**Background**
Schools and youth ensembles need a vibraphone: a keyboard of tuned metal bars, struck with mallets, with a sustain pedal and a tone that can be made to pulse. Concert instruments are too heavy, wide and costly for a shared music room. The maker is a small percussion workshop working in wood and metal.

**Goals**
- Three chromatic octaves, F3 to F6, at A = 442 Hz.
- Every note carries in a classroom without an amplifier.
- At rest all bars are damped. With the pedal down, every bar is free by at least 3 mm. Foot travel is at most 25 mm, and force at most 80 N.
- The pulse is adjustable from 1 to 4.5 beats a second.
- Playing height adjusts by at least 70 mm, covers 800 to 850 mm, and moves in steps of 25 mm or less.

**Constraints**
- 400 instruments a year; works cost below €850.
- A dedicated tool must pay for itself within a year. There is one tuner, so bars must reach him sharp, by no more than 20 cents.
- Mass at most 35 kg, so that two people can lift it.
- It rolls endways through a door with 750 mm clear width, and can be braked.
- It comes apart without tools for an estate car, with no piece longer than 1,200 mm.
- A 200 N push down on any corner of the keyboard frame must neither tip it nor make it sink.
- A student may step on any part of the pedal with 750 N without breaking it.
- Power comes from the schools' 12 V DC, 700 mA adaptors, with 5.5 x 2.1 mm plugs.
- Indoor use.

# The design

**What the brief fixes**

The 1,200 mm car limit sets the bar pitch, the 750 mm door sets the bar length, and 35 kg sets the metals. The hard loads are 750 N on one side of the pedal and 200 N on a corner. With 37 notes, pieces used once a note number 14,800 a year and can earn tools. Pieces used once an instrument number 400 and can earn little more than a pattern or a jig.

**Keyboard**

1. *One bar section.* All bars are 6061-T6 flat, 32 x 10 mm, at 42 mm pitch. The 22 naturals take 924 mm and the frame 1,060 mm. Bars 40 mm wide at 50 mm pitch would need 1,236 mm and miss the car limit. One stock size also saves cost.

2. *Both rows level.* Sharps raised over the naturals would save depth, but put the two rows' inner ends at different heights for damping. Level rows with an 8 mm gap measure 620 mm over the longest bars (308 and 304 mm), and the door allows that. Lengths fall evenly to 150.5 mm.

3. *Tuning is milled in.* Each note has its own arch, with its own waist, flat and end radius, so the tuner only grinds away the last cents.

4. *Bars hang on cord.* Holes at 0.2 and 0.8 of each length lie on straight lines, so straight beech rails can carry the posts. The ideal still point shifts a little with each arch; one share for all is the compromise. There are 88 forked posts with rubber sleeves, and a spring keeps each cord taut. The forks are open, so a row lifts off strung.

**Making the notes carry and pulse**

5. *A closed tube under every bar.* F3 needs 345,000 / 175.4 / 4 = 491.7 mm, less 13.7 mm for the mouth: a 478 mm air column. At the lowest setting that tube ends 275 mm above the floor, so it can stay straight. One stock size, 38 x 1.2 mm, serves all notes. The tubes total about 7.8 m. In 6063 aluminium they weigh 2.9 kg; in steel of the same wall, 8.5 kg, which would take the instrument past 35 kg.

6. *Pressed caps.* The tube's foot is reamed to 36 mm for a drawn cap 0.1 mm larger. The seat runs at least 3 mm past the cap each way, so the cap can be tapped to pitch.

7. *Turning discs in the tube mouths.* A 32.5 mm disc opens and shuts its tube twice a turn, and clears the bore by about 1.3 mm. A motor for each row would cost more, and the rows would drift apart. One 160 rpm gear motor turns a cross shaft, and two round belts with a quarter turn drive the fan shafts at 1:1. That gives 160 x 2 / 60 = 5.3 beats a second. The belts slip if a disc jams. They bend the cross shaft at every turn, so it is C45.

8. *Speed.* A small board, whose circuit isn't in the model yet, is to chop the 12 V at 26 kHz, above hearing, from a sixth of the time to nearly all of it.

**One felt for 37 bars**

9. *A single beam under the gap between the rows.* Its 30 mm felt reaches 11 mm under each bar. Two beams would need a linkage between them. The beam hangs on two arms and is lifted near its middle, so its ends follow only through its twisting stiffness. A closed 30 x 20 x 2 mm steel tube twists by about 0.01 mm at the lever under 40 N of bars and own weight. An open channel of that size would give about 0.8 mm, more than the felt's 0.5 mm of lift into the bars.

10. *Spring and stop.* The spring is 83 mm long free and 51.5 mm fitted: 31.5 mm x 4.35 N/mm = 137 N. A stop bolt sets the felt's height.

11. *Pedal.* It turns 4.5 degrees, which is 18 mm at the tread. Two feet, one under each wing, then meet the floor and take a standing student's weight, so the pull rod carries only the spring. With a single foot in the middle, 750 N on the tread's end would twist the stem by 110 N·m, and its notches would see an estimated 156 MPa, where sand-cast A356 yields at about 165 MPa even when heat-treated to T6. The tread's end reaches only 22 mm past its own foot, which leaves 16.5 N·m. For that, and for a foot set a little short, the stem is 24 mm deep near its pull pin, with a web between its two openings. Sand-cast A356 gives that shape without a costly die, and the T6 treatment gives it the strength.

**A stand that adjusts and comes apart**

12. *Sliding legs with grooves.* A plain friction clamp would depend on how hard a child tightens it. Here the tip of each wing bolt enters a groove. Five of the seven grooves, at 20 mm pitch, set 790 to 870 mm, and 124 mm of leg stays guided at the top setting.

13. *Footprint.* The feet are 510 mm long at the bass and 310 mm at the treble. With the casters turned inwards, 200 N on the bass corner acts 117 mm outside its wheel: 23 N·m, against over 40 N·m from the instrument's weight.

**Making**

- Bars: sawn, milled with a ball cutter, drilled, anodised.
- Posts: cold-headed, with a straight open fork. Sleeves: sawn from extruded rubber tube.
- Tubes: sawn, then drilled and reamed in a jig. Caps and discs: press tools. Whether 14,800 of each a year repay these, and 35,200 posts their heading tool, within a year must be worked out from quotes.
- Tube strips, arms, brackets and cases: laser-cut, and bent where needed, with one bend radius per sheet thickness.
- Rails and end blocks: beech, sawn and drilled, grain lengthwise.
- Pedal and hanger: sand-cast with draft, the pedal heat-treated to T6, pivots drilled or reamed afterwards.
- Leg frames and damper: jig-welded and powder-coated.
- Bought: motor, belts, cord, casters (75 mm, the player's two braked), rod end, controls, glands, plugs and fasteners.

**Assembly**

1. Weld the leg frames; fit plugs and casters. Screw the hanger to the stay and join the frames with it.
2. Dowel and glue the rails to the end blocks; add brackets, holders, posts, sleeves and legs.
3. Hang the damper; fit the spring, bridge and stop.
4. Fit the drive and controller; lower the bed into the stand and lock it.
5. Fit the pull rod and pedal.
6. Rivet the tube banks, press in the caps, fit the fan shafts, and drop the banks into their holders. Stretch on the belts.
7. String the rows and lay them in the forks. Set the felt and rod, then the pedal's two feet, so that they meet the floor together.

**Check against the brief**

- Range and pitch: 37 notes, F3 to F6, laid out for 442 Hz. Met.
- Bars sharp by 20 cents at most: estimated 3 to 6 cents; to be tested. A waist just 0.01 mm thin costs F3 about 5 cents (0.01 / 3.55 = 0.28%) and may leave it flat, so the arches must be drawn sharper and the milling tolerance worked out. The third partial is not tuned above F#4.
- Carrying without an amplifier: to be tested. C#6's tube is estimated 2.2% flat until its cap is tapped in.
- Damping at rest: to be tested, since the felt covers only 11 mm of even the longest bar. If a bar rings on, the felt must be wider.
- Bars free by 3 mm: about 5.7 mm by geometry, an estimated 4.3 mm at mid-span as rails and stay give; to be tested.
- Pedal travel: 18 mm, and 19.5 mm at the tread's far edge. Met. Set beyond about 22 mm, the stop bolt would reach its slot's end before the pedal reaches the floor, so the setting is 15 to 20 mm.
- Pedal force: estimated 64 N, or 67 N on a wing; to be tested.
- Pulse: the top, 4.5 beats a second, needs 135 rpm of the motor's rated 160. Met. The bottom is to be tested: nothing yet shows that the motor turns steadily at the 30 rpm that 1 beat a second needs. Failing that, the board must regulate its speed.
- Height: 790 to 870 mm in 20 mm steps. Met.
- Mass: about 30 kg; to be weighed.
- Door: 640 mm. Met. Casters trailing outwards lengthen the instrument, but not its width. The player's two have brakes.
- Car: the longest piece is 1,060 mm, and wing bolts, open forks and stretched belts free the stand, bars and tubes by hand. The four sliding legs stay on the frame, since their screws need a key. Met.
- 200 N on a corner: met for tipping, by a factor of about 1.7. Met for sinking: about 290 N and a share of the bed's weight bear on a 4 mm screw tip in its groove, under 30 MPa of shear.
- 750 N on the pedal: met by estimate on the tread, against a yield of about 165 MPa. On the tread's end, the stem's notches see 156 x 16.5 / 110 = 23 MPa. Each millimetre by which one foot hangs short of the floor adds about 24 N·m of twist, or an estimated 35 MPa. In the middle, the tread bends between feet 250 mm apart: 750 x 250 / 4 = 46,900 N·mm on a section of 55 x 12² / 6 = 1,320 mm³ gives 36 MPa, and perhaps twice that at the opening's corners. Beside the hinge it isn't shown: the stay takes nearly all the load, and 375 x 450 = 169,000 N·mm on about 550 mm³ at its screw holes gives 310 MPa of S355's 355, before any notch effect. The stay must be stronger there. Before release the pedal must bear a proof load on each wing, in the middle and beside the hinge.
- Power: about 5 W of the adaptor's 8.4 W when running. Starting isn't shown: the motor's starting current is to be tested, and the board's circuit must hold it under 700 mA.
- Works cost: not costed, so €850 is still open; parts and labour must be priced before release. One bar section, one tube size, one motor and few press tools serve it.

design.py (build123d, millimetres) builds the pieces and their assembly, and ends with product, the parts list, where each made piece names the folder of its shop programs. Part 1 of 3:

FILE: design.py
"""Three-octave vibraphone, F3 to F6. The bass end is at +x, the player stands at +y."""
from collections import namedtuple
from math import atan, atan2, cos, degrees, radians, sin, sqrt, tan

from build123d import *


# Keyboard. Notes count in semitones from F3; a row's side is the sign of its y.
NATURAL, SHARP = 1, -1
OCTAVE = {"F": 0, "F#": 0.5, "G": 1, "G#": 1.5, "A": 2, "A#": 2.5, "B": 3, "C": 4, "C#": 4.5, "D": 5, "D#": 5.5, "E": 6}
NOTES = range(37)
A4_HZ, SOUND_SPEED = 442, 345000
BAR_W, BAR_T, BAR_TOP, PITCH, ROW_GAP = 32, 10, 810, 42, 8
BASS_X, BASS_LENGTH, LENGTH_STEP = 10.5 * PITCH, 308, 7.5
INNER, MIDDLE, OUTER = 0.2, 0.5, 0.8  # places along a bar: node, resonator, node
# Each note's arch: the bar's thickness over it, its flat, and the radius of its ends. They put the second partial two octaves
# above the note and, up to F#4, the third at ten times the note, all about 4 cents sharp for the tuner to grind
ARCHES = [(3.55, 36.5, 500), (3.65, 37.5, 450), (3.75, 39.5, 390), (3.85, 40, 350), (3.95, 40.5, 310), (4.05, 40.5, 280),
          (4.15, 41.5, 240), (4.15, 38, 240), (4.25, 38.5, 210), (4.35, 40, 170), (4.5, 50.5, 90), (4.6, 53, 60),
          (4.6, 52.5, 50), (4.7, 56, 25), (4.8, 54, 25), (4.9, 53.5, 20), (4.95, 44, 40), (5.05, 44.5, 30),
          (5.15, 45, 20), (5.1, 40, 30), (5.15, 36.5, 30), (5.25, 37.5, 20), (5.3, 33, 25), (5.35, 30, 25),
          (5.3, 29, 25), (5.35, 26.5, 25), (5.35, 21.5, 30), (5.35, 18, 30), (5.35, 15, 30), (5.3, 11, 30),
          (5.2, 7, 30), (5.3, 10.5, 30), (5.15, 4.5, 35), (5.15, 5.5, 25), (5, 2, 25), (5.05, 4.5, 15), (5.1, 4, 25)]
CORD_D, CORD_HOLE, CORD_Z, CORD_TURN = 3, 3.3, BAR_TOP - BAR_T / 2, 9
CORD_SPRING_D, CORD_SPRING_L, CORD_SPRING_WIRE, KNOT_R, CORD_TAIL = 8, 36, 0.9, 2.3, 30
POST_D, POST_H, POST_SHANK_D, POST_SHANK_L, POST_HOLE = 7.5, 25.5, 5.08, 20, 5  # knurled shank
POST_SEAT_D, POST_SEAT_T, FORK_W, FORK_DEPTH = 10, 1.5, CORD_D, 5.5  # the cord drops into the fork, so each row lifts off strung
SLEEVE_D, SLEEVE_WALL = 9, 1  # stretched over the post

# Bed
BED_HALF, BED_Z = 500, 733
BLOCK_T, BLOCK_H, BLOCK_R, EASED = 30, 60, 10, 1
BASS, TREBLE = 1, -1  # an end is the sign of its x
BLOCK_L = {BASS: 640, TREBLE: 325}
RAIL_T, RAIL_H, RAIL_TOP = 16, 48, 783
RAIL_BOTTOM, RAIL_Z = RAIL_TOP - RAIL_H, RAIL_TOP - RAIL_H / 2
SLEEVE_H = CORD_Z - CORD_D / 2 - RAIL_TOP - POST_SEAT_T  # the cord lies on the rubber, clear of the fork's floor
DOWEL_D, DOWEL_L, DOWEL_Z = 8, 40, {INNER: (-15, 0, 15), OUTER: (-7, 7)}  # in both ends of every rail
SHEET, PLATE, M6_HOLE = 2, 4, 6.6
CORNER_LEG, CORNER_H, CORNER_HOLE, FIXING_Z = 23, 44, 16, (-16, 16)
PILOT, SMALL_PILOT, SCREW_HOLE, SMALL_HOLE = 2.5, 2.2, 4, 3.4  # for 3.5 and 2.9 screws
SPIGOT_HOLE, SPIGOT_D, SPIGOT_L = 14, 13.8, 45  # each slide leg plugs into its end block
LEG_PLATE_W, LEG_PLATE_L, LEG_PLATE_T, LEG_SCREW_Y = 28, 64, 6, 22  # welded to the leg and screwed under the block
INSERT_D, INSERT_L, INSERT_HOLE = 10, 20, 8.5  # the pilot clears the insert's steel core, so only its thread cuts the beech

# Resonator banks: x runs along the bank, z = 0 is the tubes' rim
TUBE_D, TUBE_WALL, TUBE_TOP, CAP_SEAT_D = 38, 1.2, 784, 36  # the foot is reamed for its cap
CAP_T, CAP_H, CAP_R, CAP_D = 0.8, 8, 2.5, CAP_SEAT_D + 0.1  # a press fit
END_CORRECTION = 13.7  # of a tube's mouth among its neighbours, with its bar over it and its fan upright
CAP_TUNE = 3  # the reamed seat runs on this far each side of the cap, to tap it to pitch
CAP_STEP = 0.3  # each tube runs on this much further past its cap than the last
STRIP_H, STRIP_BODY, TONGUE_H, TONGUE_PLAY = 36, 478, 14, 1
BANK_HALF = TUBE_D / 2 + SHEET
RIVET_HOLE, RIVET_Z = 3.1, {-1: -16, 1: -28}  # front and back strip
STRAP_W, STRAP_NOTES, STRAP_Z = 14, (0, 2, 4), (-432, -390, -348)
SHAFT_D, SHAFT_Z, SHAFT_FLAT, SHAFT_HALF, NOTCH_D = 6, -3, 2, 490, 9
FAN_D, FAN_T, FAN_HOLE = 32.5, 1, 3.2  # screwed to flats on the shaft
BEARING_X, BEARING_T, BEARING_TOP, BEARING_SCREW_Z = 469, 10, 5, (-12, -21)
STEADY_X, STEADY_T, STEADY_TAB, STEADY_TAB_Z = {NATURAL: 0, SHARP: 63}, 3, 12, -18  # middle bearing
HUB_X, HUB_D, HUB_L = BEARING_X + BEARING_T / 2 + 0.3, 16, 8
PULLEY_D, PULLEY_W, BELT_R, BELT_D = 28, 8, 11.5, 3
GROOVE_FLANK = 30  # a wide vee, since the quarter-turn belts run on at 7.5 degrees
GROOVE_AT = HUB_L + PULLEY_W / 2
THIN, GUARD_X, GUARD_L, GUARD_TOP, GUARD_BOTTOM = 1, -476, 27, 15, -27
HOLDER_T, HOLDER_WEB, HOLDER_W, HOLDER_H, HOLDER_TOP, HOLDER_SCREW = 8, 3, 60, 30, 782, (20, -21)

# Drive and controller
DRIVE_Z, CASE_L, CASE_W, CASE_H, CASE_T = 694, 104, 110, 57, 1.5
CASE_X = -BED_HALF + 1 + CASE_L / 2
CASE_SCREW_X, COVER_SCREW_X, COVER_SCREW_Z = (-20, 36), (12, 40), 10
MOTOR_HOLES = [(x, z) for x in (-7, 26) for z in (-9, 9)]  # worm gearbox, 33 x 18
MOTOR_Y, MOTOR_HUB_Y = 17, 34.5  # from the mounting face
GLAND_D, GLAND_AT, BUSH_D = 12, (-10, -37), 7.2
BOX_L, BOX_H, BOX_DEPTH, BOX_FLANGE, BOX_X = 150, 48, 36, 16, -345  # controller
JACK_X, SWITCH_X, POT_X, POT_PEG, BOARD_X, BOX_GLAND_AT = -60, -40, -14, 7.8, 38, (-4, -23)
BOARD_L, BOARD_W, BOARD_T, STANDOFF_H = 60, 38, 1.6, 8
BOARD_HOLES = [(x, y) for x in (-25, 25) for y in (-14, 14)]
WIRE_PADS, PAD_PITCH = {"J1": (-16, 14), "RV1": (-25, 3.7), "J2": (-16, -14)}, 3.7

# Damper
BEAM_L, BEAM_W, BEAM_H, BEAM_WALL, BEAM_R = 960, 30, 20, 2, 3  # a closed steel tube, stiff against bow and twist
FELT_L, FELT_T, FELT_PRESS = 924, 10, 0.5  # at rest the felt stands this far above the bars' underside
BEAM_TOP = BAR_TOP - BAR_T + FELT_PRESS - FELT_T
BEAM_BOTTOM = BEAM_TOP - BEAM_H
PIVOT_Y, PIVOT_Z, EYE_R, ARM_PLAY = -50, 794, 6, 1
ARM_X = {BASS: 474, TREBLE: -440}
EAR_W, EAR_BASE, EAR_SCREWS, EAR_REACH = 14, 26, (10, 20), 16
BALL_W, ROD_END_L = 8, 27  # rod end, ISO 12240-4 series K, M5
LUG_Z, LUG_R, LUG_HORN = BEAM_BOTTOM - 13, 8, 6
BRIDGE_W, BRIDGE_L, BRIDGE_T, BRIDGE_FLOOR, BRIDGE_DROP = 64, 120, 3, 64, 20
FLOOR_Z = RAIL_BOTTOM - BRIDGE_DROP
SPRING_X, SPRING_D, SPRING_WIRE, SPRING_COILS, SPRING_FREE = 64, 28, 2.8, 9, 83  # 137 N at rest
SEAT_D, SEAT_T, SEAT_SPIGOT, SEAT_PEG_D, SEAT_PEG_L = 30, 2, 5, 6, 3
SPRING_FITTED = BEAM_BOTTOM - FLOOR_Z - 2 * SEAT_T
STOP_X, BUFFER_D, BUFFER_T = 32, 18, 4  # the stop bolt's lower nut sets the felt's height at rest
STOP_SLOT_W, STOP_SLOT_Y = 8, (-16, 4)  # the bolt swings forward with the pedal, and back as the felt is set higher
BRIDGE_X = (SPRING_X + STOP_X) / 2

# Pedal and pull rod
PEDAL_Z, PEDAL_T, PEDAL_HALF, PEDAL_REACH, PEDAL_PIN_Y, PEDAL_SWING = 70, 12, 147, 248, 92, 4.5
PEDAL_KEEL, KEEL_Y, PEDAL_PLAY = 12, 30, 1.6  # the stem is deeper from here to its pin, since a foot on one wing twists it
ROD_SLOT, WINDOW_Y = (20, 14), 116  # a web between the pull tube's slot and the window ties the stem's sides together
PAD_X, PAD_Y, PAD_D, PAD_H, PAD_STEM, PAD_BOSS = 125, 212, 20, 6, 40, 14  # a foot under each wing ends the stroke on the floor
PAD_Z = PEDAL_Z - (PEDAL_Z - (PAD_Y + PAD_D / 2) * sin(radians(PEDAL_SWING))) / cos(radians(PEDAL_SWING))
BOSS_D, BOSS_FROM, BOSS_TO, PEDAL_PIN_D, DRAFT = 17, 17, 34, 6, 3
HANGER_HALF, HANGER_T, HANGER_TOP, HANGER_BAR, HANGER_SCREW = 52, 23, 46, 34, 24
ROD_D, ROD_L, ROD_THREAD, ROD_ENGAGED = 5, 520, 16, 8
PULL_D, PULL_WALL, PULL_TOP, PULL_EYE = 10, 1.5, 340, 8
CLAMP_D, CLAMP_L, CLAMP_SOCKET, CLAMP_SCREWS = 16, 38, 4, {-1: 31, 1: 10}
ROD_LEAN = degrees(atan2(PEDAL_PIN_Y, LUG_Z - PEDAL_Z))

# Stand
LEG_X = BED_HALF + BLOCK_T / 2
FOOT_W, FOOT_H, FOOT_WALL, FOOT_R, FOOT_Z = 30, 50, 1.5, 3, 125
FOOT_L, LEG_Y = {BASS: 510, TREBLE: 310}, {BASS: 171, TREBLE: 80}
FOOT_TOP, FOOT_BOTTOM = FOOT_Z + FOOT_H / 2, FOOT_Z - FOOT_H / 2
PLUG_T, PLUG_DEPTH = 2.5, 12
CASTER_IN, CASTER_TRAIL, WHEEL_D, WHEEL_W, CASTER_H, STUD_D = 22, 30, 75, 22, 96, 10
NUT_D, NUT_L, NUT_FLANGE = 16, 14, 24  # caster socket
UPRIGHT_D, UPRIGHT_WALL = 25, 2
COLLAR_D, COLLAR_H, COLLAR_Z, COLLAR_NECK, COLLAR_SOCKET, LOCK_Z = 36, 17, 604, 6, 3, 614
LEG_D, LEG_L, LEG_PLAY, LEG_LEAD = 20, 290, 0.3, 2
GROOVE_PITCH, GROOVE_W, GROOVE_DEPTH, GROOVE_STEPS = 20, 4.5, 1.5, range(-3, 4)
LOWER, LIFT_OUT = 20, 185  # the lower five of the seven grooves set the bars from 790 to 870; higher, the legs pull out
STAY_D, STAY_WALL, STAY_L = 25, 2.5, 2 * BED_HALF - 2
SPOT_FACE_D, SPOT_FACE_DROP = 9, STAY_D / 2 - STAY_WALL + 0.2  # flat seats inside the stay for the hanger screws' heads
SOCKET_D, SOCKET_L, SOCKET_NOSE_D, SOCKET_NOSE_L, SOCKET_SCREW = 38, 15, 30, 11, 8

UP = (Align.CENTER, Align.CENTER, Align.MIN)
DOWN = (Align.CENTER, Align.CENTER, Align.MAX)
Bore = namedtuple("Bore", "at along d depth kind", defaults=["drill"])  # kind: drill, tap or ream


def note_x(note):
    return BASS_X - PITCH * (7 * (note // 12) + list(OCTAVE.values())[note % 12])


def note_name(note):
    return list(OCTAVE)[note % 12] + str(3 + (note + 5) // 12)


def note_side(note):
    return SHARP if "#" in note_name(note) else NATURAL


def row(side):
    return [note for note in NOTES if note_side(note) == side]


def bar_length(x):
    return BASS_LENGTH - (BASS_X - x) * LENGTH_STEP / PITCH


def air_column(note):
    """A quarter wave, less the open end's correction."""
    hertz = A4_HZ * 2 ** ((note - 16) / 12)
    return round(SOUND_SPEED / hertz / 4 - END_CORRECTION, 1)


def tube_length(note):
    return air_column(note) + CAP_H + CAP_TUNE + CAP_STEP * note


def line_y(x, share, side):
    """The line through the same share of every bar of a row."""
    return side * (ROW_GAP / 2 + share * bar_length(x))


def slant(share, side):
    return side * degrees(atan(share * LENGTH_STEP / PITCH))


def on_line(share, side, z, x=0):
    return Location((x, line_y(x, share, side), z), (0, 0, slant(share, side)))


def station(note):
    return note_x(note) / cos(radians(slant(MIDDLE, 1)))


def post_xs(side):
    return sorted({note_x(note) + half for note in row(side) for half in (-PITCH / 2, PITCH / 2)})


def facing(at, way):
    return Plane(at, z_dir=way).location


def bore_at(place, d, depth):
    """A hole under a screw or pin that stands at this place."""
    plane = Plane(place)
    return Bore(plane.origin, -plane.z_dir, d, depth)


def drill(bores):
    drills = [Solid.make_cylinder(bore.d / 2, bore.depth, Plane(bore.at, z_dir=bore.along)) for bore in bores]
    if drills:
        add(drills, mode=Mode.SUBTRACT)


def bent(points, thickness):
    """Section of a sheet along this centre line, bent to an inside radius of one thickness."""
    with BuildSketch() as section:
        with BuildLine():
            FilletPolyline(*points, radius=1.5 * thickness)
        trace(line_width=thickness)
    return section.sketch


def turned(profile, bores=()):
    """A round piece from its half section, as (radius, z), and its cross holes."""
    with BuildPart() as piece:
        with BuildSketch(Plane.XZ):
            Polygon(*profile, align=None)
        revolve(axis=Axis.Z)
        drill(bores)
    return piece.part


def tube(d, wall, length, bores=(), align=UP):
    with BuildPart() as piece:
        Cylinder(d / 2, length, align=align)
        Cylinder(d / 2 - wall, length, align=align, mode=Mode.SUBTRACT)
        drill(bores)
    return piece.part


# Places that pieces and their fasteners share
ROWS, ENDS = (NATURAL, SHARP), (BASS, TREBLE)
BANK = {side: on_line(MIDDLE, side, TUBE_TOP) for side in ROWS}
BELT_X = (BANK[NATURAL] * Pos(-HUB_X - GROOVE_AT, 0, 0)).position.X
BELT_Y = line_y(BELT_X, MIDDLE, NATURAL)
CASE = Pos(CASE_X, 0, RAIL_BOTTOM)
BOX = on_line(OUTER, NATURAL, RAIL_Z, BOX_X) * Pos(0, RAIL_T / 2 + BOX_DEPTH, 0) * Rot(-90, 0, 0)
BOARD = BOX * Pos(BOARD_X, 0, -STANDOFF_H) * Rot(180, 0, 0)
EAR = {end: Pos(ARM_X[end] - end * (SHEET / 2 + ARM_PLAY), PIVOT_Y - end * EAR_REACH, RAIL_TOP) * Rot(0, 0, 90 + 90 * end) for end in ENDS}
HOLDER = {(end, side): Plane((end * BED_HALF, line_y(end * (BED_HALF - HOLDER_T / 2), MIDDLE, side), HOLDER_TOP), (0, -end, 0), (-end, 0, 0)).location
          for end in ENDS for side in ROWS}
CORNER = {(end, side): Plane((end * BED_HALF, line_y(end * BED_HALF, OUTER, side) + side * RAIL_T / 2 / cos(radians(slant(OUTER, 1))), RAIL_Z),
                             (0, side, 0), (0, 0, end * side)).location for end in ENDS for side in ROWS}


def corner_angle(end):
    return 90 + end * slant(OUTER, 1)


def corner_screws(end, on_rail):
    leg = Rot(0, 0, corner_angle(end)) if on_rail else Rot(0, 0, 0)
    way = -1 if on_rail else 1
    return [leg * facing((CORNER_HOLE, way * SHEET, z), (0, way, 0)) for z in FIXING_Z]


def holder_screws(end, side):
    return [HOLDER[end, side] * Pos(way * HOLDER_SCREW[0], HOLDER_SCREW[1], HOLDER_WEB) for way in (-1, 1)]


def dowels(end, side, share):
    y = line_y(end * (BED_HALF - DOWEL_L / 4), share, side)
    return [facing((end * BED_HALF, y, RAIL_Z + z), (end, 0, 0)) for z in DOWEL_Z[share]]


def leg_fixings(end, side):
    return [facing((end * LEG_X, side * LEG_Y[end] + way * LEG_SCREW_Y, BED_Z), (0, 0, -1)) for way in (-1, 1)]


def posts(share, side):
    return [on_line(share, side, RAIL_TOP, x) for x in post_xs(side)]


def case_screws(side):
    return [facing((CASE_X + x, line_y(CASE_X + x, INNER, side), RAIL_BOTTOM - CASE_T), (0, 0, -1)) for x in CASE_SCREW_X]


def bridge_screws(side):
    return [facing((x, line_y(x, INNER, side), RAIL_BOTTOM - BRIDGE_T), (0, 0, -1)) for x in (SPRING_X, STOP_X)]


EAR_SCREW_PLACES = [EAR[end] * Pos(x, 0, SHEET) for end in ENDS for x in EAR_SCREWS]
GLANDS = [(CASE * facing((GLAND_AT[0], CASE_W / 2, GLAND_AT[1]), (0, 1, 0)), CASE_T),
          (BOX * facing((BOX_GLAND_AT[0], BOX_H / 2, BOX_GLAND_AT[1]), (0, 1, 0)), THIN)]  # each with its wall
BOX_SCREW_X = BOX_L / 2 + BOX_FLANGE - 6
BOX_SCREW_PLACES = [BOX * Pos(way * BOX_SCREW_X, 0, THIN - BOX_DEPTH) for way in (-1, 1)]


# Keyboard
def bar_bores(note):
    side, length = note_side(note), bar_length(note_x(note))
    lines = [Location((0, side * (share - MIDDLE) * length, BAR_T / 2), (0, 0, slant(share, side))) for share in (INNER, OUTER)]
    return [bore_at(line * facing((BAR_W / 2 + 1, 0, 0), (1, 0, 0)), CORD_HOLE, BAR_W + 4) for line in lines]


def make_bar(note):
    length, (waist, flat, radius) = bar_length(note_x(note)), ARCHES[note]
    with BuildPart() as bar:
        with BuildSketch(Plane.XZ), Locations((0, BAR_T / 2)):
            RectangleRounded(BAR_W, BAR_T, EASED)
        extrude(amount=length / 2, both=True)
        with BuildSketch(Plane.YZ), Locations((0, BAR_T - waist - radius)):
            SlotCenterToCenter(flat, 2 * radius)
        extrude(amount=BAR_W, both=True, mode=Mode.SUBTRACT)
        drill(bar_bores(note))
    return bar.part


POST_PROFILE = [(0, -POST_SHANK_L), (POST_SHANK_D / 2 - 0.5, -POST_SHANK_L), (POST_SHANK_D / 2, 1 - POST_SHANK_L), (POST_SHANK_D / 2, 0),
                (POST_SEAT_D / 2, 0), (POST_SEAT_D / 2, POST_SEAT_T), (POST_D / 2, POST_SEAT_T),
                (POST_D / 2, POST_H - 0.5), (POST_D / 2 - 0.5, POST_H), (0, POST_H)]


def make_post():
    with BuildPart() as post:
        add(turned(POST_PROFILE))
        with Locations((0, 0, POST_H)):
            Box(POST_SEAT_D, FORK_W, FORK_DEPTH, align=DOWN, mode=Mode.SUBTRACT)
    return post.part


def make_post_sleeve():
    return tube(SLEEVE_D, SLEEVE_WALL, SLEEVE_H)


COIL_R = (CORD_SPRING_D - CORD_SPRING_WIRE) / 2
EYE_AT = CORD_SPRING_L / 2 + COIL_R - CORD_SPRING_WIRE / 4


def make_cord(side):
    """Lies in both lines of posts; each end is knotted into a loop for a hook of the spring."""
    bass, treble = post_xs(side)[-1] + CORD_TURN, post_xs(side)[0] - CORD_TURN
    middle = line_y(bass, MIDDLE, side)
    inner, outer = (middle + way * side * (EYE_AT + COIL_R + KNOT_R) for way in (-1, 1))
    turns = [(x, line_y(x, share, side), 0) for x, share in ((bass, OUTER), (treble, OUTER), (treble, INNER), (bass, INNER))]
    with BuildPart() as cord:
        with BuildLine() as path:
            FilletPolyline((bass, outer, -CORD_TAIL), (bass, outer, 0), *turns, (bass, inner, 0), (bass, inner, -CORD_TAIL), radius=CORD_D)
        with BuildSketch(Plane((bass, outer, -CORD_TAIL))):
            Circle(CORD_D / 2)
        sweep(path=path.wire())
        with Locations([Location((bass, middle + way * (EYE_AT + COIL_R), 0), (0, 90, 0)) for way in (-1, 1)]):
            Torus(KNOT_R, CORD_D / 2 + 0.3)
    return cord.part


def make_cord_spring():
    with BuildPart() as spring:
        Cylinder(CORD_SPRING_D / 2, CORD_SPRING_L, rotation=(90, 0, 0))
        with PolarLocations(EYE_AT, 2, start_angle=90), Locations(Rot(0, 0, 175)):
            Torus(COIL_R, CORD_SPRING_WIRE / 2, major_angle=270, align=None)
    return spring.part

# Bed
def rail_bores(share, side):
    bores = [bore_at(place, POST_HOLE, POST_SHANK_L + 1) for place in posts(share, side)]
    bores += [bore_at(place, DOWEL_D, DOWEL_L / 2 + 1) for end in ENDS for place in dowels(end, side, share)]
    if share == OUTER:
        screws = [CORNER[end, side] * screw * Pos(0, 0, -SHEET) for end in ENDS for screw in corner_screws(end, True)]
        screws += [place * Pos(0, 0, -THIN) for place in BOX_SCREW_PLACES if side == NATURAL]
        bores += [bore_at(place, PILOT, 12.5) for place in screws]
    else:
        bores += [bore_at(place * Pos(0, 0, -CASE_T), PILOT, 19) for place in case_screws(side)]
        bores += [bore_at(place * Pos(0, 0, -BRIDGE_T), PILOT, 19) for place in bridge_screws(side)]
        bores += [bore_at(place * Pos(0, 0, -SHEET), SMALL_PILOT, 13) for place in EAR_SCREW_PLACES if side == SHARP]
    own = on_line(share, side, RAIL_Z).inverse()
    return [bore_at(own * facing(bore.at, -bore.along), bore.d, bore.depth) for bore in bores]

def make_rail(share, side):
    angle = slant(share, side)
    with BuildPart() as rail:
        with BuildSketch(Plane.YZ):
            RectangleRounded(RAIL_T, RAIL_H, EASED)
        extrude(amount=1.1 * BED_HALF, both=True)
        Box(2 * BED_HALF, BED_HALF, 2 * RAIL_H, rotation=(0, 0, -angle), mode=Mode.INTERSECT)
        drill(rail_bores(share, side))
    return rail.part


def block_bores(end):
    bores = [bore_at(CORNER[end, side] * screw * Pos(0, 0, -SHEET), PILOT, 19) for side in ROWS for screw in corner_screws(end, False)]
    bores += [bore_at(place * Pos(0, 0, -HOLDER_WEB), PILOT, 19) for side in ROWS for place in holder_screws(end, side)]
    bores += [bore_at(place * Rot(180, 0, 0), DOWEL_D, DOWEL_L / 2 + 1) for side in ROWS for share in DOWEL_Z for place in dowels(end, side, share)]
    bores += [bore_at(place, INSERT_HOLE, INSERT_L + 1) for side in ROWS for place in leg_fixings(end, side)]
    bores += [bore_at(facing((end * LEG_X, side * LEG_Y[end], BED_Z), (0, 0, -1)), SPIGOT_HOLE, SPIGOT_L + 2) for side in ROWS]
    return [bore._replace(at=bore.at - (end * LEG_X, 0, BED_Z)) for bore in bores]


def make_block(end):
    with BuildPart() as block:
        with BuildSketch(Plane.XZ), Locations((0, BLOCK_H / 2)):
            RectangleRounded(BLOCK_T, BLOCK_H, EASED)
        extrude(amount=BLOCK_L[end] / 2, both=True)
        with BuildSketch(Plane.YZ) as face:
            Rectangle(BLOCK_L[end], BLOCK_H, align=(Align.CENTER, Align.MIN))
            fillet(face.vertices().group_by(Axis.Y)[-1], BLOCK_R)
        extrude(amount=BLOCK_T, both=True, mode=Mode.INTERSECT)
        drill(block_bores(end))
    return block.part


def corner_section(end):
    angle = corner_angle(end)
    knee = Vector(SHEET / 2 / tan(radians(angle / 2)), SHEET / 2)
    return [Vector(CORNER_LEG, SHEET / 2), knee, Vector(CORNER_LEG, -SHEET / 2).rotate(Axis.Z, angle)]


def make_corner(end):
    with BuildPart() as corner:
        extrude(bent(corner_section(end), SHEET), CORNER_H / 2, both=True)
        drill(bore_at(screw, SCREW_HOLE, SHEET) for on_rail in (False, True) for screw in corner_screws(end, on_rail))
    return corner.part


def make_holder():
    """Two slots take the tongues of a bank's strips."""
    with BuildPart() as holder:
        with BuildSketch():
            with Locations((0, -HOLDER_H / 2)):
                RectangleRounded(HOLDER_W, HOLDER_H, 2)
            with GridLocations(TUBE_D + SHEET, 0, 2, 1):
                Rectangle(SHEET + 1, 2 * (HOLDER_TOP - TUBE_TOP + TONGUE_H), mode=Mode.SUBTRACT)
        extrude(amount=HOLDER_T)
        with Locations([(way * HOLDER_SCREW[0], HOLDER_SCREW[1], HOLDER_T) for way in (-1, 1)]):
            CounterBoreHole(SCREW_HOLE / 2, 4.5, HOLDER_T - HOLDER_WEB)
    return holder.part


# Resonator banks
def resonator_bores(note):
    r = TUBE_D / 2
    bores = [Bore((r, 0, SHAFT_Z), (-1, 0, 0), NOTCH_D, TUBE_D + 4)]  # the fan shaft drops into these notches
    bores += [Bore((0, way * r, z), (0, -way, 0), RIVET_HOLE, 4) for way, z in RIVET_Z.items()]
    bores += [Bore((0, -r, z), (0, 1, 0), RIVET_HOLE, 4) for strapped, z in zip(STRAP_NOTES, STRAP_Z) if strapped == note]
    return bores + [Bore((0, 0, -tube_length(note)), (0, 0, 1), CAP_SEAT_D, tube_length(note) - air_column(note) + CAP_TUNE, "ream")]


def make_resonator(note):
    return tube(TUBE_D, TUBE_WALL, tube_length(note), resonator_bores(note), DOWN)


def make_cap():
    """A drawn cup, floor uppermost."""
    with BuildPart() as cap:
        Cylinder(CAP_D / 2, CAP_H, align=DOWN)
        fillet(cap.edges().sort_by(Axis.Z)[-1], CAP_R + CAP_T)
        offset(amount=-CAP_T, openings=cap.faces().sort_by(Axis.Z)[0])
    return cap.part


def strip_outline(side, way):
    """The bank runs at a slant, so the tongues are offset to reach both end blocks."""
    angle = radians(slant(MIDDLE, side))
    with BuildSketch() as strip:
        Rectangle(2 * STRIP_BODY, STRIP_H, align=(Align.CENTER, Align.MAX))
        with Locations((way * (BANK_HALF - SHEET / 2) * tan(angle), 0)):
            Rectangle(2 * (BED_HALF - TONGUE_PLAY) / cos(angle), TONGUE_H, align=(Align.CENTER, Align.MAX))
        fillet(strip.vertices(), 1)
        with Locations([(station(note), RIVET_Z[way]) for note in row(side)]):
            Circle(RIVET_HOLE / 2, mode=Mode.SUBTRACT)
        with Locations([(end * BEARING_X, z) for end in ENDS for z in BEARING_SCREW_Z]):
            Circle(SMALL_HOLE / 2, mode=Mode.SUBTRACT)
        with Locations((STEADY_X[side], STEADY_TAB_Z)):
            Rectangle(STEADY_T + 0.2, STEADY_TAB + 0.2, mode=Mode.SUBTRACT)
    return strip.sketch


def strap_outline():
    holes = [(station(note), z) for note, z in zip(STRAP_NOTES, STRAP_Z)]
    beyond = (Vector(holes[0]) - holes[1]).normalized() * STRAP_W / 2
    with BuildSketch() as strap:
        SlotCenterPoint(holes[1], beyond + holes[0], STRAP_W)
        with Locations(holes):
            Circle(RIVET_HOLE / 2, mode=Mode.SUBTRACT)
    return strap.sketch


def steady_outline():
    with BuildSketch() as steady:
        Rectangle(TUBE_D - 0.2, STRIP_H, align=(Align.CENTER, Align.MAX))
        with Locations((0, STEADY_TAB_Z)):
            Rectangle(2 * BANK_HALF, STEADY_TAB)
        SlotCenterPoint((0, 0), (0, SHAFT_Z), SHAFT_D + 0.3, mode=Mode.SUBTRACT)
    return steady.sketch


def fan_outline():
    with BuildSketch() as fan:
        Circle(FAN_D / 2)
        Circle(FAN_HOLE / 2, mode=Mode.SUBTRACT)
    return fan.sketch


def plate(outline, thickness):
    with BuildPart() as piece:
        extrude(outline, thickness, dir=(0, 0, 1))
    return piece.part


def make_strip(side, way):
    return plate(strip_outline(side, way), SHEET)


def make_strap():
    return plate(strap_outline(), SHEET)


def make_steady():
    return plate(steady_outline(), STEADY_T)


def make_fan():
    return plate(fan_outline(), FAN_T)


BEARING_BORES = [Bore((BEARING_T / 2, 0, SHAFT_Z), (-1, 0, 0), SHAFT_D + 0.2, BEARING_T + 3),
                 *[Bore((0, way * TUBE_D / 2, z), (0, -way, 0), SMALL_PILOT, 12.5) for way in (-1, 1) for z in BEARING_SCREW_Z]]


def make_bearing():
    with BuildPart() as bearing:
        with Locations((0, 0, BEARING_TOP)):
            Box(BEARING_T, TUBE_D, BEARING_TOP + STRIP_H, align=DOWN)
        drill(BEARING_BORES)
    return bearing.part


def fan_shaft_flats(side):
    """Middle and length of each flat: one for every fan and set screw."""
    return [(station(note), FAN_D + 1) for note in row(side)] + [(end * (HUB_X + HUB_L / 2 + 1), HUB_L) for end in ENDS]


def shaft(half, flats, tapped=()):
    with BuildPart() as piece:
        Cylinder(SHAFT_D / 2, 2 * half, rotation=(0, 90, 0))
        for x, length in flats:
            with Locations((x, 0, SHAFT_FLAT)):
                Box(length, SHAFT_D, SHAFT_D, align=UP, mode=Mode.SUBTRACT)
        drill(Bore((x, 0, SHAFT_FLAT), (0, 0, -1), 3, SHAFT_D, "tap") for x in tapped)
    return piece.part


def make_fan_shaft(side):
    return shaft(SHAFT_HALF, fan_shaft_flats(side), map(station, row(side)))


HUB_BORES = [Bore((HUB_D / 2, 0, HUB_L / 2), (-1, 0, 0), 4, HUB_D / 2, "tap")]
SHAFT_BORE = SHAFT_D + 0.05


def make_pulley():
    with BuildPart() as pulley:
        Cylinder(HUB_D / 2, HUB_L, align=UP)
        with Locations((0, 0, GROOVE_AT)):
            Cylinder(PULLEY_D / 2, PULLEY_W)
        with BuildSketch(Plane.XZ) as groove:
            with Locations((BELT_R - BELT_D / 2 / sin(radians(GROOVE_FLANK)), GROOVE_AT)):
                Polygon((0, 0), *[(PULLEY_W, way * PULLEY_W * tan(radians(GROOVE_FLANK))) for way in (-1, 1)], align=None)
            fillet(groove.vertices().sort_by(Axis.X)[0], BELT_D / 2)
        revolve(axis=Axis.Z, mode=Mode.SUBTRACT)
        Hole(SHAFT_BORE / 2)
        drill(HUB_BORES)
    return pulley.part


SHAFT_COLLAR_PROFILE = [(SHAFT_BORE / 2, 0), (HUB_D / 2 + 2, 0), (HUB_D / 2 + 2, 1.2), (HUB_D / 2, 1.2),
                        (HUB_D / 2, HUB_L + 2), (HUB_D / 2 - 1, HUB_L + 3), (SHAFT_BORE / 2, HUB_L + 3)]


def make_shaft_collar():
    return turned(SHAFT_COLLAR_PROFILE, HUB_BORES)


def u_section(half, top, bottom):
    return [(-half, bottom), (-half, top), (half, top), (half, bottom)]


GUARD_SECTION = u_section(BANK_HALF + THIN / 2, GUARD_TOP - THIN / 2, GUARD_BOTTOM)


def make_guard():
    with BuildPart() as guard:
        extrude(Plane.YZ * bent(GUARD_SECTION, THIN), GUARD_L / 2, both=True)
        drill(Bore((-BEARING_X - GUARD_X, -TUBE_D, z), (0, 1, 0), SMALL_HOLE, 2 * TUBE_D) for z in BEARING_SCREW_Z)
    return guard.part


# Drive
CASE_INSIDE = CASE_W / 2 - CASE_T
DRIVE_HALF = BELT_Y - GROOVE_AT + HUB_L + PULLEY_W
DRIVE_FLATS = [(way * (BELT_Y - GROOVE_AT + HUB_L / 2), HUB_L) for way in (-1, 1)] + [(MOTOR_HUB_Y - CASE_INSIDE, HUB_L)]
CASE_SECTION = u_section(CASE_W / 2 - CASE_T / 2, -CASE_T / 2, -CASE_H)
SHAFT_IN_CASE = Vector(BELT_X - CASE_X, 0, DRIVE_Z - RAIL_BOTTOM)
COVER_ENDS = u_section(CASE_L / 2 - CASE_T / 2, CASE_T / 2, CASE_H - CASE_T - 0.5)
COVER_LIPS = u_section(CASE_INSIDE - CASE_T / 2, CASE_T / 2, COVER_SCREW_Z + 6)


def make_drive_shaft():
    return shaft(DRIVE_HALF, DRIVE_FLATS)


def make_drive_case():
    front = Vector(0, -CASE_W / 2, 0)
    with BuildPart() as case:
        extrude(Plane.YZ * bent(CASE_SECTION, CASE_T), CASE_L / 2, both=True)
        drill(bore_at(CASE.inverse() * screw, SCREW_HOLE, CASE_T) for side in ROWS for screw in case_screws(side))
        drill([Bore(front + SHAFT_IN_CASE, (0, 1, 0), BUSH_D, CASE_W), bore_at(CASE.inverse() * GLANDS[0][0], GLAND_D + 0.3, CASE_T)])
        drill(Bore(front + SHAFT_IN_CASE + (x, 0, z), (0, 1, 0), SMALL_HOLE, CASE_T) for x, z in MOTOR_HOLES)
        drill(Bore(front + (x, 0, COVER_SCREW_Z - CASE_H), (0, 1, 0), SMALL_HOLE, CASE_W) for x in COVER_SCREW_X)
    return case.part


def make_drive_cover():
    lips_x, lips_l = sum(COVER_SCREW_X) / 2, COVER_SCREW_X[1] - COVER_SCREW_X[0] + 12
    with BuildPart() as cover:
        extrude(Plane.XZ * bent(COVER_ENDS, CASE_T), CASE_INSIDE - 2 * CASE_T - 1, both=True)
        extrude(Plane.YZ.offset(lips_x) * bent(COVER_LIPS, CASE_T), lips_l / 2, both=True)
        drill(Bore((x, -CASE_W / 2, COVER_SCREW_Z), (0, 1, 0), SMALL_PILOT, CASE_W) for x in COVER_SCREW_X)
    return cover.part


def make_belt(side):
    """Round belt with a quarter turn, from the cross shaft up to a fan shaft."""
    drop = TUBE_TOP + SHAFT_Z - DRIVE_Z
    top, low, down = Vector(0, BELT_R, drop).rotate(Axis.Z, slant(MIDDLE, side)), Vector(BELT_R, 0, 0), Vector(0, 0, -BELT_D / 2)
    back = Vector(-top.X, -top.Y, drop)
    with BuildPart() as belt:
        with BuildLine() as path:
            ThreePointArc(back, (0, 0, drop + BELT_R), top)
            FilletPolyline(top, top + down, low - down, low, radius=BELT_R)
            ThreePointArc(low, (0, 0, -BELT_R), -low)
            FilletPolyline(-low, -low - down, back + down, back, radius=BELT_R)
        for edge in path.edges():
            with BuildSketch(Plane(edge @ 0, z_dir=edge % 0)):
                Circle(BELT_D / 2)
            sweep(path=edge)
    return belt.part


def make_gear_motor():
    """Mounting face on y = 0, output along y."""
    with BuildPart() as motor:
        with Locations((11, MOTOR_Y, 0)):
            Box(46, 22, 28)
        with Locations([facing((x, 0, z), (0, 1, 0)) for x, z in MOTOR_HOLES]):
            Cylinder(3.5, MOTOR_Y, align=UP)
        with Locations(facing((34, MOTOR_Y, 0), (1, 0, 0))):
            Cylinder(12, 32, align=UP)
        with Locations((68, MOTOR_Y, -7), (68, MOTOR_Y, 7)):
            Box(4, 2.5, 0.5)
        drill([Bore((0, 0, 0), (0, 1, 0), 10.1, MOTOR_HUB_Y), *[Bore((x, 0, z), (0, 1, 0), 3, 8) for x, z in MOTOR_HOLES]])
    return motor.part


def make_motor_hub():
    near, far = MOTOR_HUB_Y - HUB_L / 2, MOTOR_HUB_Y + HUB_L / 2
    return turned([(SHAFT_BORE / 2, 5), (5, 5), (5, near), (HUB_D / 2, near), (HUB_D / 2, far), (SHAFT_BORE / 2, far)],
                  [Bore((HUB_D / 2, 0, MOTOR_HUB_Y), (-1, 0, 0), 4, HUB_D / 2)])


BOX_ENDS = [(-BOX_L / 2 - BOX_FLANGE, THIN / 2 - BOX_DEPTH), *u_section(BOX_L / 2 - THIN / 2, -THIN / 2, THIN / 2 - BOX_DEPTH),
            (BOX_L / 2 + BOX_FLANGE, THIN / 2 - BOX_DEPTH)]
BOX_SIDES = u_section(BOX_H / 2 - THIN / 2, -THIN / 2, 0.5 - BOX_DEPTH)


def make_control_box():
    """Its open back lies on the player's rail."""
    with BuildPart() as box:
        extrude(Plane.XZ * bent(BOX_ENDS, THIN), BOX_H / 2 - 2 * THIN - 0.5, both=True)
        extrude(Plane.YZ * bent(BOX_SIDES, THIN), BOX_L / 2 - 2 * THIN - 0.5, both=True)
        with BuildSketch():
            with Locations((JACK_X, 0)):
                Circle(8.2 / 2)
            with Locations((SWITCH_X, 0)):
                Rectangle(12.9, 19.2)  # rocker switch cut-out
            with Locations((POT_X, 0)):
                Circle(7.3 / 2)
            with Locations((POT_X + POT_PEG, 0)):
                Circle(3.2 / 2)
            with Locations([(BOARD_X + x, y) for x, y in BOARD_HOLES]):
                Circle(4.2 / 2)
        extrude(amount=-THIN, mode=Mode.SUBTRACT)
        drill(bore_at(BOX.inverse() * screw, SCREW_HOLE, THIN) for screw in BOX_SCREW_PLACES)
        drill([bore_at(BOX.inverse() * GLANDS[1][0], GLAND_D + 0.3, THIN)])
    return box.part


def make_board():
    with BuildPart() as board:
        Box(BOARD_L, BOARD_W, BOARD_T, align=UP)
        with Locations(BOARD_HOLES):
            Hole(3.2 / 2)
    return board.part


# Damper
EAR_SECTION = [(EAR_BASE, SHEET / 2), (SHEET / 2, SHEET / 2), (SHEET / 2, PIVOT_Z - RAIL_TOP + EYE_R)]
BEAM_BORES = [Bore((STOP_X, 0, 0), (0, 0, -1), 16, 2 * BEAM_WALL),  # lets the stop bolt and its socket wrench in
              *[Bore((x, 0, -BEAM_H), (0, 0, 1), d, 2 * BEAM_WALL) for x, d in ((STOP_X, M6_HOLE), (SPRING_X, SEAT_PEG_D))]]


def make_beam():
    with BuildPart() as beam:
        with BuildSketch(Plane.YZ), Locations((0, -BEAM_H / 2)):
            RectangleRounded(BEAM_W, BEAM_H, BEAM_R)
            RectangleRounded(BEAM_W - 2 * BEAM_WALL, BEAM_H - 2 * BEAM_WALL, BEAM_R - BEAM_WALL, mode=Mode.SUBTRACT)
        extrude(amount=BEAM_L / 2, both=True)
        drill(BEAM_BORES)
    return beam.part


def make_felt():
    with BuildPart() as felt:
        Box(FELT_L, BEAM_W, FELT_T, align=UP)
    return felt.part


def arm_outline():
    """Butts on the beam's side, and reaches over the rail to its pivot."""
    side, pivot = -BEAM_W / 2, PIVOT_Z - BEAM_TOP
    with BuildSketch() as arm:
        Polygon((side, BEAM_R - BEAM_H), (side, -BEAM_R), (side - 5, pivot + EYE_R), (PIVOT_Y, pivot + EYE_R), (PIVOT_Y, pivot - 4),
                (side - 10, pivot - 4), (side - 5, pivot - 12), (side - 5, BEAM_R - BEAM_H), align=None)
        with Locations((PIVOT_Y, pivot)):
            Circle(EYE_R)
            Circle(5.2 / 2, mode=Mode.SUBTRACT)
    return arm.sketch


def make_arm():
    return plate(arm_outline(), SHEET)


def make_ear():
    pivot = (-EAR_REACH, PIVOT_Z - RAIL_TOP)
    with BuildPart() as ear:
        with BuildSketch(Plane.YZ):
            Polygon((-EAR_W / 2, 0), (EAR_W / 2, 0), (EAR_W / 2, pivot[1] - 3), (pivot[0] + EYE_R, pivot[1] + EYE_R),
                    (pivot[0], pivot[1] + EYE_R), (pivot[0], pivot[1] - EYE_R), (-EAR_W / 2, pivot[1] - EYE_R), align=None)
            with Locations(pivot):
                Circle(EYE_R)
                Circle(4.2 / 2, mode=Mode.SUBTRACT)
        extrude(amount=EAR_BASE)
        extrude(Plane.XZ * bent(EAR_SECTION, SHEET), 2 * EAR_W, both=True, mode=Mode.INTERSECT)
        drill(Bore((x, 0, 0), (0, 0, 1), SMALL_HOLE, SHEET) for x in EAR_SCREWS)
    return ear.part


def lug_outline():
    """Cradles the beam, and is welded only at its sides, so that the beam stays straight."""
    half, floor = BEAM_W / 2 + LUG_HORN, BEAM_BOTTOM - LUG_Z
    with BuildSketch() as lug:
        side = [(LUG_R, -LUG_R), (half, floor - LUG_HORN), (half, floor + BEAM_H - 5)]
        Polygon(*side, *[(-y, z) for y, z in side[::-1]], align=None)
        fillet(lug.vertices(), 2)
        with Locations((0, floor + BEAM_H / 2)):
            RectangleRounded(BEAM_W + 0.4, BEAM_H, BEAM_R - 1, mode=Mode.SUBTRACT)
        Circle((ROD_D + 0.3) / 2, mode=Mode.SUBTRACT)
    return lug.sketch


def make_lug():
    return plate(lug_outline(), PLATE)


BRIDGE_SECTION = [(-BRIDGE_L / 2, BRIDGE_DROP - BRIDGE_T / 2), *u_section(BRIDGE_FLOOR / 2, -BRIDGE_T / 2, BRIDGE_DROP - BRIDGE_T / 2),
                  (BRIDGE_L / 2, BRIDGE_DROP - BRIDGE_T / 2)]
BRIDGE = Pos(BRIDGE_X, 0, FLOOR_Z)
SEAT_R = SPRING_D / 2 - SPRING_WIRE - 0.2

SEAT_PROFILE = [(0, -SEAT_PEG_L), (SEAT_PEG_D / 2 + 0.05, -SEAT_PEG_L), (SEAT_PEG_D / 2 + 0.05, 0), (SEAT_D / 2, 0), (SEAT_D / 2, SEAT_T),
                (SEAT_R, SEAT_T), (SEAT_R - 1, SEAT_T + SEAT_SPIGOT), (0, SEAT_T + SEAT_SPIGOT)]


def make_bridge():
    """Hangs between the inner rails. The stop bolt swings in its slot."""
    with BuildPart() as bridge:
        extrude(Plane.YZ * bent(BRIDGE_SECTION, BRIDGE_T), BRIDGE_W / 2, both=True)
        with BuildSketch():
            with Locations((STOP_X - BRIDGE_X, sum(STOP_SLOT_Y) / 2)):
                SlotCenterToCenter(STOP_SLOT_Y[1] - STOP_SLOT_Y[0], STOP_SLOT_W, rotation=90)
            with Locations((SPRING_X - BRIDGE_X, 0)):
                Circle(SEAT_PEG_D / 2)
        extrude(amount=-BRIDGE_T, mode=Mode.SUBTRACT)
        drill(bore_at(BRIDGE.inverse() * screw, SCREW_HOLE, BRIDGE_T) for side in ROWS for screw in bridge_screws(side))
    return bridge.part


def make_spring_seat():
    return turned(SEAT_PROFILE)

def make_damper_spring():
    return tube(SPRING_D, SPRING_WIRE, SPRING_FITTED)


# Pedal and pull rod
def make_pull_rod():
    with BuildPart() as rod:
        Cylinder(ROD_D / 2, ROD_L, align=DOWN)
    return rod.part


PULL_BORES = [Bore((PULL_D / 2, 0, PULL_EYE), (-1, 0, 0), 4.3, PULL_D + 2)]
CLAMP_PROFILE = [(PULL_D / 2 + 0.05, 0), (CLAMP_D / 2 - 0.5, 0), (CLAMP_D / 2, 0.5), (CLAMP_D / 2, CLAMP_L - 1), (CLAMP_D / 2 - 1, CLAMP_L),
                 (ROD_D / 2 + 0.15, CLAMP_L), (ROD_D / 2 + 0.15, CLAMP_SOCKET), (PULL_D / 2 + 0.05, CLAMP_SOCKET)]
CLAMP_BORES = [Bore((way * CLAMP_D / 2, 0, z), (-way, 0, 0), 5, CLAMP_D / 2, "tap") for way, z in CLAMP_SCREWS.items()]


def make_pull_tube():
    return tube(PULL_D, PULL_WALL, PULL_EYE + PULL_TOP, PULL_BORES)


def make_rod_clamp():
    return turned(CLAMP_PROFILE, CLAMP_BORES)


PEDAL_BORES = [*[Bore((way * BOSS_TO, 0, 0), (-way, 0, 0), PEDAL_PIN_D + 0.2, BOSS_TO - BOSS_FROM + 2) for way in (-1, 1)],
               Bore((17, PEDAL_PIN_Y, 0), (-1, 0, 0), 4, 36),
               *[Bore((way * PAD_X, PAD_Y, -PEDAL_T / 2 - PAD_BOSS), (0, 0, 1), *hole) for way in (-1, 1) for hole in ((6.75, 20), (8, 16, "tap"))]]


def pedal_casting():
    with BuildPart() as pedal:
        with BuildSketch() as plan:
            with BuildLine():
                Polyline((0, 5), (BOSS_FROM + 2, 5), (BOSS_FROM + 2, 0), (BOSS_TO - 3, 0), (BOSS_TO - 3, 17), (11, 17), (11, 50), (20, 135))
                TangentArc((20, 135), (80, 194), tangent=(9, 85))
                Polyline((80, 194), (PEDAL_HALF, 198), (PEDAL_HALF, 224))
                mirror(about=Plane.YZ)
                ThreePointArc((PEDAL_HALF, 224), (0, PEDAL_REACH), (-PEDAL_HALF, 224))
            make_face()
            Polygon((-7, WINDOW_Y), (7, WINDOW_Y), (19, 193), (-19, 193), align=None, mode=Mode.SUBTRACT)
            fillet(plan.vertices().filter_by(lambda v: abs(v.X) == PEDAL_HALF or (abs(v.X) < 19.5 and v.Y > 10)), 5)
            with Locations((0, PEDAL_PIN_Y)):
                SlotOverall(*ROD_SLOT, rotation=90, mode=Mode.SUBTRACT)
        extrude(amount=PEDAL_T / 2 + PEDAL_KEEL, dir=(0, 0, 1))
        draft(pedal.faces().filter_by(Plane.XY, reverse=True), Plane.XY, DRAFT)
        mirror(about=Plane.XY)
        with BuildSketch(Plane.YZ):
            with Locations((PEDAL_REACH / 2, 0)):
                Rectangle(PEDAL_REACH + 10, PEDAL_T)
            Polygon((0, -PEDAL_T / 2), (KEEL_Y, -PEDAL_T / 2 - PEDAL_KEEL), (PEDAL_PIN_Y + 20, -PEDAL_T / 2 - PEDAL_KEEL), (185, -PEDAL_T / 2), align=None)
        extrude(amount=PEDAL_HALF + 5, both=True, mode=Mode.INTERSECT)
        cone = BOSS_D / 2 * tan(radians(DRAFT))
        with Locations(Rot(0, 90, 0), Rot(0, -90, 0)):
            add(turned([(0, BOSS_FROM), (BOSS_D / 2, BOSS_FROM + cone), (BOSS_D / 2, BOSS_TO - cone), (0, BOSS_TO)]))
        for way in (-1, 1):
            with Locations((way * PAD_X, PAD_Y, -PEDAL_T / 2)):
                Cone(BOSS_D / 2, BOSS_D / 2 + PAD_BOSS * tan(radians(DRAFT)), PAD_BOSS, align=DOWN)
            fillet(pedal.edges(Select.LAST).filter_by(GeomType.CIRCLE).sort_by(Axis.Z)[-1], 2)
    return pedal.part


def make_pedal():
    with BuildPart() as pedal:
        add(pedal_casting())
        drill(PEDAL_BORES)
    return pedal.part


HANGER_BORES = [*[Bore((way * (HANGER_HALF + 1), 0, 0), (-way, 0, 0), PEDAL_PIN_D, HANGER_HALF - BOSS_TO + 6, "ream") for way in (-1, 1)],
                *[Bore((way * HANGER_SCREW, 0, HANGER_BAR), (0, 0, 1), 5, 14, "tap") for way in (-1, 1)]]


def hanger_casting():
    lean, window = tan(radians(DRAFT / 2)), BOSS_TO + PEDAL_PLAY
    with BuildPart() as hanger:
        with BuildSketch(Plane.YZ):
            with BuildLine():
                Polyline((-BOSS_D / 2, 0), (-HANGER_T / 2, HANGER_TOP), (HANGER_T / 2, HANGER_TOP), (BOSS_D / 2, 0))
                ThreePointArc((BOSS_D / 2, 0), (0, -BOSS_D / 2), (-BOSS_D / 2, 0))
            make_face()
        extrude(amount=HANGER_HALF + 2, both=True)
        with BuildSketch(Plane.XZ) as front:
            half = [(window + BOSS_D * lean, -BOSS_D), (window - HANGER_BAR * lean, HANGER_BAR)]
            half = [*half[::-1], (HANGER_HALF - BOSS_D * lean, -BOSS_D), (HANGER_HALF + HANGER_TOP * lean, HANGER_TOP)]
            Polygon(*half, *[(-x, z) for x, z in half[::-1]], align=None)
            fillet(front.vertices().group_by(Axis.Y)[1], 3)
        extrude(amount=HANGER_T, both=True, mode=Mode.INTERSECT)
    return hanger.part


def make_hanger():
    with BuildPart() as hanger:
        add(hanger_casting())
        with Locations((0, 0, FOOT_Z - PEDAL_Z)):
            Cylinder(STAY_D / 2, 3 * HANGER_HALF, rotation=(0, 90, 0), mode=Mode.SUBTRACT)
        drill(HANGER_BORES)
    return hanger.part


# Stand
def foot_bores(end):
    bores = [Bore((0, side * (FOOT_L[end] / 2 - CASTER_IN), -FOOT_H / 2), (0, 0, 1), NUT_D + 0.2, 8) for side in ROWS]
    return bores + [Bore((0, side * LEG_Y[end], FOOT_H / 2), (0, 0, -1), 6, 5) for side in ROWS]  # vents under the uprights


def make_foot(end):
    with BuildPart() as foot:
        with BuildSketch(Plane.XZ):
            RectangleRounded(FOOT_W, FOOT_H, FOOT_R)
            offset(amount=-FOOT_WALL, mode=Mode.SUBTRACT)
        extrude(amount=FOOT_L[end] / 2, both=True)
        drill(foot_bores(end))
    return foot.part


CASTER_NUT_PROFILE = [(STUD_D / 2, CASTER_H - FOOT_BOTTOM), (NUT_FLANGE / 2, CASTER_H - FOOT_BOTTOM), (NUT_FLANGE / 2, 0),
                      (NUT_D / 2, 0), (NUT_D / 2, NUT_L - 1), (NUT_D / 2 - 1, NUT_L), (STUD_D / 2, NUT_L)]
COLLAR_PROFILE = [(UPRIGHT_D / 2 + 0.1, 0), (COLLAR_D / 2 - 1, 0), (COLLAR_D / 2, 1), (COLLAR_D / 2, COLLAR_H), (UPRIGHT_D / 2, COLLAR_H),
                  (UPRIGHT_D / 2, COLLAR_H + COLLAR_NECK - 1), (UPRIGHT_D / 2 - 1, COLLAR_H + COLLAR_NECK),
                  (LEG_D / 2 + LEG_PLAY, COLLAR_H + COLLAR_NECK), (LEG_D / 2 + LEG_PLAY, COLLAR_SOCKET), (UPRIGHT_D / 2 + 0.1, COLLAR_SOCKET)]
COLLAR_BORES = [Bore((COLLAR_D / 2, 0, LOCK_Z - COLLAR_Z), (-1, 0, 0), 6, COLLAR_D / 2, "tap")]
SOCKET_PROFILE = [(STAY_D / 2 + 0.2, 0), (SOCKET_D / 2, 0), (SOCKET_D / 2, SOCKET_L - 1), (SOCKET_D / 2 - 1, SOCKET_L), (SOCKET_NOSE_D / 2, SOCKET_L),
                  (SOCKET_NOSE_D / 2, SOCKET_L + SOCKET_NOSE_L - 1), (SOCKET_NOSE_D / 2 - 1, SOCKET_L + SOCKET_NOSE_L), (STAY_D / 2 + 0.2, SOCKET_L + SOCKET_NOSE_L)]
SOCKET_BORES = [Bore((SOCKET_D / 2, 0, SOCKET_SCREW), (-1, 0, 0), 6, SOCKET_D / 2, "tap")]
SPOT_FACES = [Bore((0, 0, z), (-1, 0, 0), SPOT_FACE_D, SPOT_FACE_DROP) for z in (-HANGER_SCREW, HANGER_SCREW)]
STAY_BORES = [Bore((way * STAY_D / 2, 0, z), (-way, 0, 0), d, 8) for z in (-HANGER_SCREW, HANGER_SCREW) for way, d in ((1, SPOT_FACE_D), (-1, 5.5))]
STAY_BORES += [Bore((STAY_D / 2, 0, end * (BED_HALF - SOCKET_SCREW)), (-1, 0, 0), 6.5, 8) for end in ENDS]  # the wing screws pass through these
UPRIGHT_L = COLLAR_Z + COLLAR_SOCKET - FOOT_TOP
STOP_PIN_Z = COLLAR_Z + COLLAR_H + COLLAR_NECK + LOWER + 1.5 - BED_Z
LEG_BORES = [Bore((-LEG_D / 2, 0, STOP_PIN_Z), (1, 0, 0), 3, 8)]
LEG_GROOVES = [LOCK_Z - BED_Z + step * GROOVE_PITCH for step in GROOVE_STEPS]


def make_caster_nut():
    return turned(CASTER_NUT_PROFILE)


def make_upright():
    return tube(UPRIGHT_D, UPRIGHT_WALL, UPRIGHT_L)


def make_collar():
    return turned(COLLAR_PROFILE, COLLAR_BORES)


def make_socket():
    return turned(SOCKET_PROFILE, SOCKET_BORES)


def make_stay():
    return tube(STAY_D, STAY_WALL, STAY_L, STAY_BORES + SPOT_FACES, Align.CENTER)


def tie_outline(end):
    with BuildSketch() as tie:
        SlotCenterToCenter(2 * LEG_Y[end], COLLAR_D, rotation=90)
        with GridLocations(0, 2 * LEG_Y[end], 1, 2):
            Circle(UPRIGHT_D / 2 + 0.15, mode=Mode.SUBTRACT)
    return tie.sketch


def make_tie(end):
    return plate(tie_outline(end), PLATE)
